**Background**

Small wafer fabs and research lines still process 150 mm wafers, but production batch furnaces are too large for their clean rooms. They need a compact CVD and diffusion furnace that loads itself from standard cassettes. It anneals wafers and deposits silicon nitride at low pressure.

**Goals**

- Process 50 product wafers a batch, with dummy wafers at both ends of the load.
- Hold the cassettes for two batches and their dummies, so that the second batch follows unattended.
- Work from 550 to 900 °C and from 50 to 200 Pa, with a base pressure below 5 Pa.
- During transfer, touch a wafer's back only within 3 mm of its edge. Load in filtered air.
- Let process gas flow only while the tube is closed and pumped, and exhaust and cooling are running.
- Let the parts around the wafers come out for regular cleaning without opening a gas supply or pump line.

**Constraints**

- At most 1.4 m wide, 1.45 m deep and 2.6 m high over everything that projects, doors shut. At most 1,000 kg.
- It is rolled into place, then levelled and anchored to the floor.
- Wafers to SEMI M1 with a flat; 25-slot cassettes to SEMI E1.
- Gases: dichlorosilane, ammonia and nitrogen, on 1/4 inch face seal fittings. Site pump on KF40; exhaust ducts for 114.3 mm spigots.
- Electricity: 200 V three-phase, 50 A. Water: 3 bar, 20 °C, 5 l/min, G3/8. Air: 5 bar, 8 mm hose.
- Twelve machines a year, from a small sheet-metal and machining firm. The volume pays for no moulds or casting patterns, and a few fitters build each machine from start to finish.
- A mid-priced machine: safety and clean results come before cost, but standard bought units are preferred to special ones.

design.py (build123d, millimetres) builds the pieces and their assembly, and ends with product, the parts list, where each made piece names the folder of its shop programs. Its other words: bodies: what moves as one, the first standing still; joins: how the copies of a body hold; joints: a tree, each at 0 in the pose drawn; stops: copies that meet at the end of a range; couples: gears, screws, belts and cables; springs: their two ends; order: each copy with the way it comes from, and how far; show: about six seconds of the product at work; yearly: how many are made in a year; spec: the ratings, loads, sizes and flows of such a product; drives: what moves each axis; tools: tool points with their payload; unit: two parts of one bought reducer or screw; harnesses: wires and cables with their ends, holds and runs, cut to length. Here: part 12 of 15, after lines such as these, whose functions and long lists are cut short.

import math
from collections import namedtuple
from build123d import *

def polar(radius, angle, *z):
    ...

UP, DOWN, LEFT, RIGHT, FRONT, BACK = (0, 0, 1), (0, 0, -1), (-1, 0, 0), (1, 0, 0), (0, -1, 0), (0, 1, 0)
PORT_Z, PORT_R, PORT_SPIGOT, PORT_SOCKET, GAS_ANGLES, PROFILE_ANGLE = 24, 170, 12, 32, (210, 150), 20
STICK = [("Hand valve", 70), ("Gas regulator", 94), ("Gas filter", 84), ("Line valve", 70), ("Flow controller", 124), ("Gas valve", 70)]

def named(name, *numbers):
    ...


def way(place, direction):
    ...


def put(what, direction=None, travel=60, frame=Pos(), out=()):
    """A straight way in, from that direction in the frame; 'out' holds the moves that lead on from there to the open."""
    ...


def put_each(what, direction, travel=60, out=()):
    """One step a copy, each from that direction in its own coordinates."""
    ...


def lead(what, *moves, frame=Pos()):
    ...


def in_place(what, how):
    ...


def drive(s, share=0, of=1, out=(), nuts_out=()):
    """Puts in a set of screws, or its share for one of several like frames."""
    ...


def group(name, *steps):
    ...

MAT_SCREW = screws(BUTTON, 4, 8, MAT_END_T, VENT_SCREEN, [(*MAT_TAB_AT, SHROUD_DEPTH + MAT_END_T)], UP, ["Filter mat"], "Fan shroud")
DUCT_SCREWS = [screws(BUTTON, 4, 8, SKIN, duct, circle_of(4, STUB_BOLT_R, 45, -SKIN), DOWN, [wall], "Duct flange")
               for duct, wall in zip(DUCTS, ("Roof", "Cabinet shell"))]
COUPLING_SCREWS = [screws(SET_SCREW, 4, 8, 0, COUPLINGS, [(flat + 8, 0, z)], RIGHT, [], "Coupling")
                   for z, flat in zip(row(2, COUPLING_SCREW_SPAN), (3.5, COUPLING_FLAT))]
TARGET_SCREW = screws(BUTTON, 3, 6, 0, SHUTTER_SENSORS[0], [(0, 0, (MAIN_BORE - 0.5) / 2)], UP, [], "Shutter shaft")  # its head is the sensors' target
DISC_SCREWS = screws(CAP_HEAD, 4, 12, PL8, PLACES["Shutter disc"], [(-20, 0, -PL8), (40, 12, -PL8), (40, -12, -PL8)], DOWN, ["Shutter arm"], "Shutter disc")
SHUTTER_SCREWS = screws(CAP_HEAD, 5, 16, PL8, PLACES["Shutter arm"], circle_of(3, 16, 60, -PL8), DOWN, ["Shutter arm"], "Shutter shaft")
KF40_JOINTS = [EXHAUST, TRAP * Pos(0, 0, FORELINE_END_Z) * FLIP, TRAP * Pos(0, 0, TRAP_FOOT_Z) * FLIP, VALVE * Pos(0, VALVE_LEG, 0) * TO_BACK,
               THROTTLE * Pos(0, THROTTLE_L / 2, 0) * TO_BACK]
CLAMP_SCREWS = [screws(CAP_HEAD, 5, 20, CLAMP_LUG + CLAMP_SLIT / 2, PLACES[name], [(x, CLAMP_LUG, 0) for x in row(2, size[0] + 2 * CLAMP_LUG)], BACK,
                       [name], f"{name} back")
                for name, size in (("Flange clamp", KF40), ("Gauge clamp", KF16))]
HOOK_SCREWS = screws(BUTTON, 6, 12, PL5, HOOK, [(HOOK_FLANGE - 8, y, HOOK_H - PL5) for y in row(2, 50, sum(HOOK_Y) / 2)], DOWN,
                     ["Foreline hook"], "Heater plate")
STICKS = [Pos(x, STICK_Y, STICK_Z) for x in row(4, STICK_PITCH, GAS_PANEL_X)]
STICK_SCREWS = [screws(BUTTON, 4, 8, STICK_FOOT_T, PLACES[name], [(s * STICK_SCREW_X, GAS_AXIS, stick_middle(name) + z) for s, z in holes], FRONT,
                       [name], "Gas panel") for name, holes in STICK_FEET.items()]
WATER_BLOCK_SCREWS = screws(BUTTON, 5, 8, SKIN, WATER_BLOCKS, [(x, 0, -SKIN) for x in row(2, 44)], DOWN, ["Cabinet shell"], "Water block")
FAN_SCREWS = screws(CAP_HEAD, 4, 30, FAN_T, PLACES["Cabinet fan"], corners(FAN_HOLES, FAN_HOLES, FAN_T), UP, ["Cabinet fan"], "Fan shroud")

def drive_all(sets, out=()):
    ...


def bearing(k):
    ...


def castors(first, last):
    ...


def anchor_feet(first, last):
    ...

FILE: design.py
def shutter_steps():
    return (put("Shutter housing") + put(bearing(7), UP)
            + group("shutter spindle", put("Shutter shaft"), put(["Shutter bearing outer-1", "Shutter bearing inner-1"], UP, 160), drive(TARGET_SCREW))
            + put("@shutter spindle", DOWN, 180) + put("Locknut-3", UP) + put("Coupling-2", UP) + put_each(COUPLING_SCREWS[1].names[1], UP)
            + put_each(named("Home sensor", 3, 4) + named("Sensor nut", 3, 4), UP)
            + group("shutter blade", put("Shutter arm"), put("Shutter disc", UP), drive(DISC_SCREWS)) + put("@shutter blade", DOWN) + drive(SHUTTER_SCREWS))


TO_POWER_DOOR = [(0, 100, 0), (-400, 0, 0)]


def cabinet_steps():
    spacers = named("Weld spacer")
    return (put("Cabinet shell") + put("Cabinet floor", DOWN) + put("Cabinet beam", DOWN) + put("Vent screen", UP, 200) + put("Fan shroud", BACK)
            + put(spacers[4:12] + ["Valve bracket-1"], LEFT, 450) + put(spacers[12:], FRONT)
            + put("Cabinet partition", LEFT, 450) + put("Cabinet post", LEFT) + put("Cabinet top", UP) + put("Cabinet door frame", LEFT)
            + put(named("Hinge bracket", 5, 6, 7, 8) + named("Switch tab", 3, 4), LEFT) + castors(5, 8) + anchor_feet(3, 4)
            + put_each(named("Door switch", 3, 4), DOWN, 25, [(0, 0, -60)]) + put(["Sheet grommet-5", *named("Small grommet", 3, 4)], FRONT)
            + put("Filter mat", DOWN, 150, out=TO_POWER_DOOR) + drive(MAT_SCREW, out=TO_POWER_DOOR)
            + put("Cabinet fan", BACK) + drive(FAN_SCREWS, out=[(0, 20, 0), (0, 0, -60)])
            + put("Mains gland", UP)
            + group("collar", put("Duct flange-2"), put("Exhaust collar", BACK)) + put("@collar", BACK) + drive(DUCT_SCREWS[1])
            + [step for k, fittings in enumerate((named("Water valve"), named("Flow switch")), 1)
               for step in group(f"water block {k}", put(f"Water block-{k}"), put_each(fittings, UP)) + lead(f"@water block {k}", (0, -100, 0), (-300, 0, 0))]
            + drive(WATER_BLOCK_SCREWS) + put("Air inlet", BACK) + put("Air inlet nut-1", FRONT)
            + lead("Draught switch", (0, -150, 0), (0, 0, -80), (-200, 0, 0))
            + lead("Gas detector", (0, -170, 0), (0, 0, -40), (-400, 0, 0)) + lead("Pump socket", (0, -170, 0), (-400, 0, 0))
            + put(named("Air inlet nut")[1:], BACK))


def gas_panel_steps():
    steps = put("Gas panel")
    for k in range(len(STICKS)):
        pair = k // 2 + 1
        first = [f"Weld tee-{2 + pair}", f"Male gland-{k + 1}", f"Hand valve-{pair}"] if k % 2 else [f"Male gland-{k + 1}", f"Purge block-{pair}"]
        branch = put(f"Purge tube-{pair}", LEFT) + put(f"Gland nut-{6 + pair}", LEFT) if k % 2 else []
        steps += group(f"stick {k + 1}", put(f"Inlet tube-{k + 1}"), put(f"Gas inlet-{k + 1}", BACK), *(put(part, UP) for part in first[:-1]), branch,
                       *(put(part, UP) for part in [first[-1], *(f"{name}-{k + 1}" for name, _ in STICK[1:])]))
        steps += lead(f"@stick {k + 1}", (0, 0, -15), (6, 0, 0), (0, -200, 0))
    for k in (1, 2):
        steps += group(f"header {k}", put(f"Weld tee-{k}"), put(f"Link tube-{k}", LEFT), put(f"Check valve-{k}", DOWN),
                       put(named("Gland nut", 2 * k - 1, 2 * k), DOWN))
        steps += put(f"@header {k}", UP)
    return steps + drive_all(STICK_SCREWS)


def piping_steps():
    steps = group("foreline", put("Foreline"), put("Weld flange-1", RIGHT), put("Bellows", DOWN), put("Weld flange-2", DOWN), put("Gauge branch", LEFT))
    steps += group("trap", put("Trap body"), *(put(f"Trap baffle-{k}", UP if k > 2 else DOWN, 100) for k in (2, 3, 1, 4)), put("Trap end-1", UP),
                   put("Trap end-2", DOWN))
    steps += group("outlet", put("Outlet pipe"), put("Outlet plate", BACK), put("Weld flange-3", FRONT), put("Weld flange-4", BACK))
    fitted = [put("@foreline", LEFT, 700), lead("@trap", (0, 0, -20), (-450, 0, 0)), lead(["Isolation valve-1", "Valve poppet-1"], (0, 0, -8), (-450, 0, 0)),
              lead(["Throttle valve-1", "Throttle disc-1"], (0, 20, 0), (-450, 0, 0)), put("@outlet", BACK, 250)]
    for k, step in enumerate(fitted, 1):
        out = [(0, -200, 0), (0, 0, -150)] if k == 1 else []  # the first lies under the heater plate
        steps += put_each(f"Centring ring-{k}", UP) + step + put_each(f"Flange clamp back-{k}", BACK, 45) + put_each(f"Flange clamp-{k}", BACK, 45, out)
        steps += drive(CLAMP_SCREWS[0], k - 1, len(fitted), [way(KF40_JOINTS[k - 1], (0, 35, 0)), *out])
    steps += put("Gauge ring", LEFT, 300) + put("Pressure gauge", LEFT, 300)
    steps += put("Gauge clamp back", DOWN, 35) + put("Gauge clamp", UP, 35) + drive(CLAMP_SCREWS[1], out=[(0, 0, 30)])
    for k, line in ((1, "Ammonia line"), (0, "Silane line")):
        steps += group(line.lower(), put(line), put_each(f"Gland nut-{5 + k}", DOWN))
        steps += lead(f"@{line.lower()}", polar(14, GAS_ANGLES[k], 0), (-30, 0, 0), (0, -12 - 14 * k, 0), (-700, 0, 0))
    steps += lead("Foreline hook", (0, 0, -3), (0, -48, 0), (45, 0, 0), (0, 0, -200)) + drive(HOOK_SCREWS, out=[(0, 0, -15), (30, -50, 0), (0, 0, -300)])
    return steps + in_place("Foreline wrap", "wound")


def vent_steps():
    """The cross and its valves go on the isolation valve's side port; the vent line is then welded in place with an orbital head."""
    return (group("vent valves", put("Vent cross"), put_each(["Tube switch-1", "Line valve-5", "Relief valve-1", *named("Gland nut", 9, 10)], UP),
                  put("Check valve-3", DOWN), put("Weld tee-5", DOWN), put("Relief tube", FRONT))
            + lead("@vent valves", (0, -14, 0), (-200, 0, 0), (0, 60, 0), (-250, 0, 0))
            + group("vent line", put("Vent line"), put("Gas inlet-5", BACK)) + lead("@vent line", (0, -90, 0), (-450, 0, 0)) + put("Inlet nut-5", BACK))
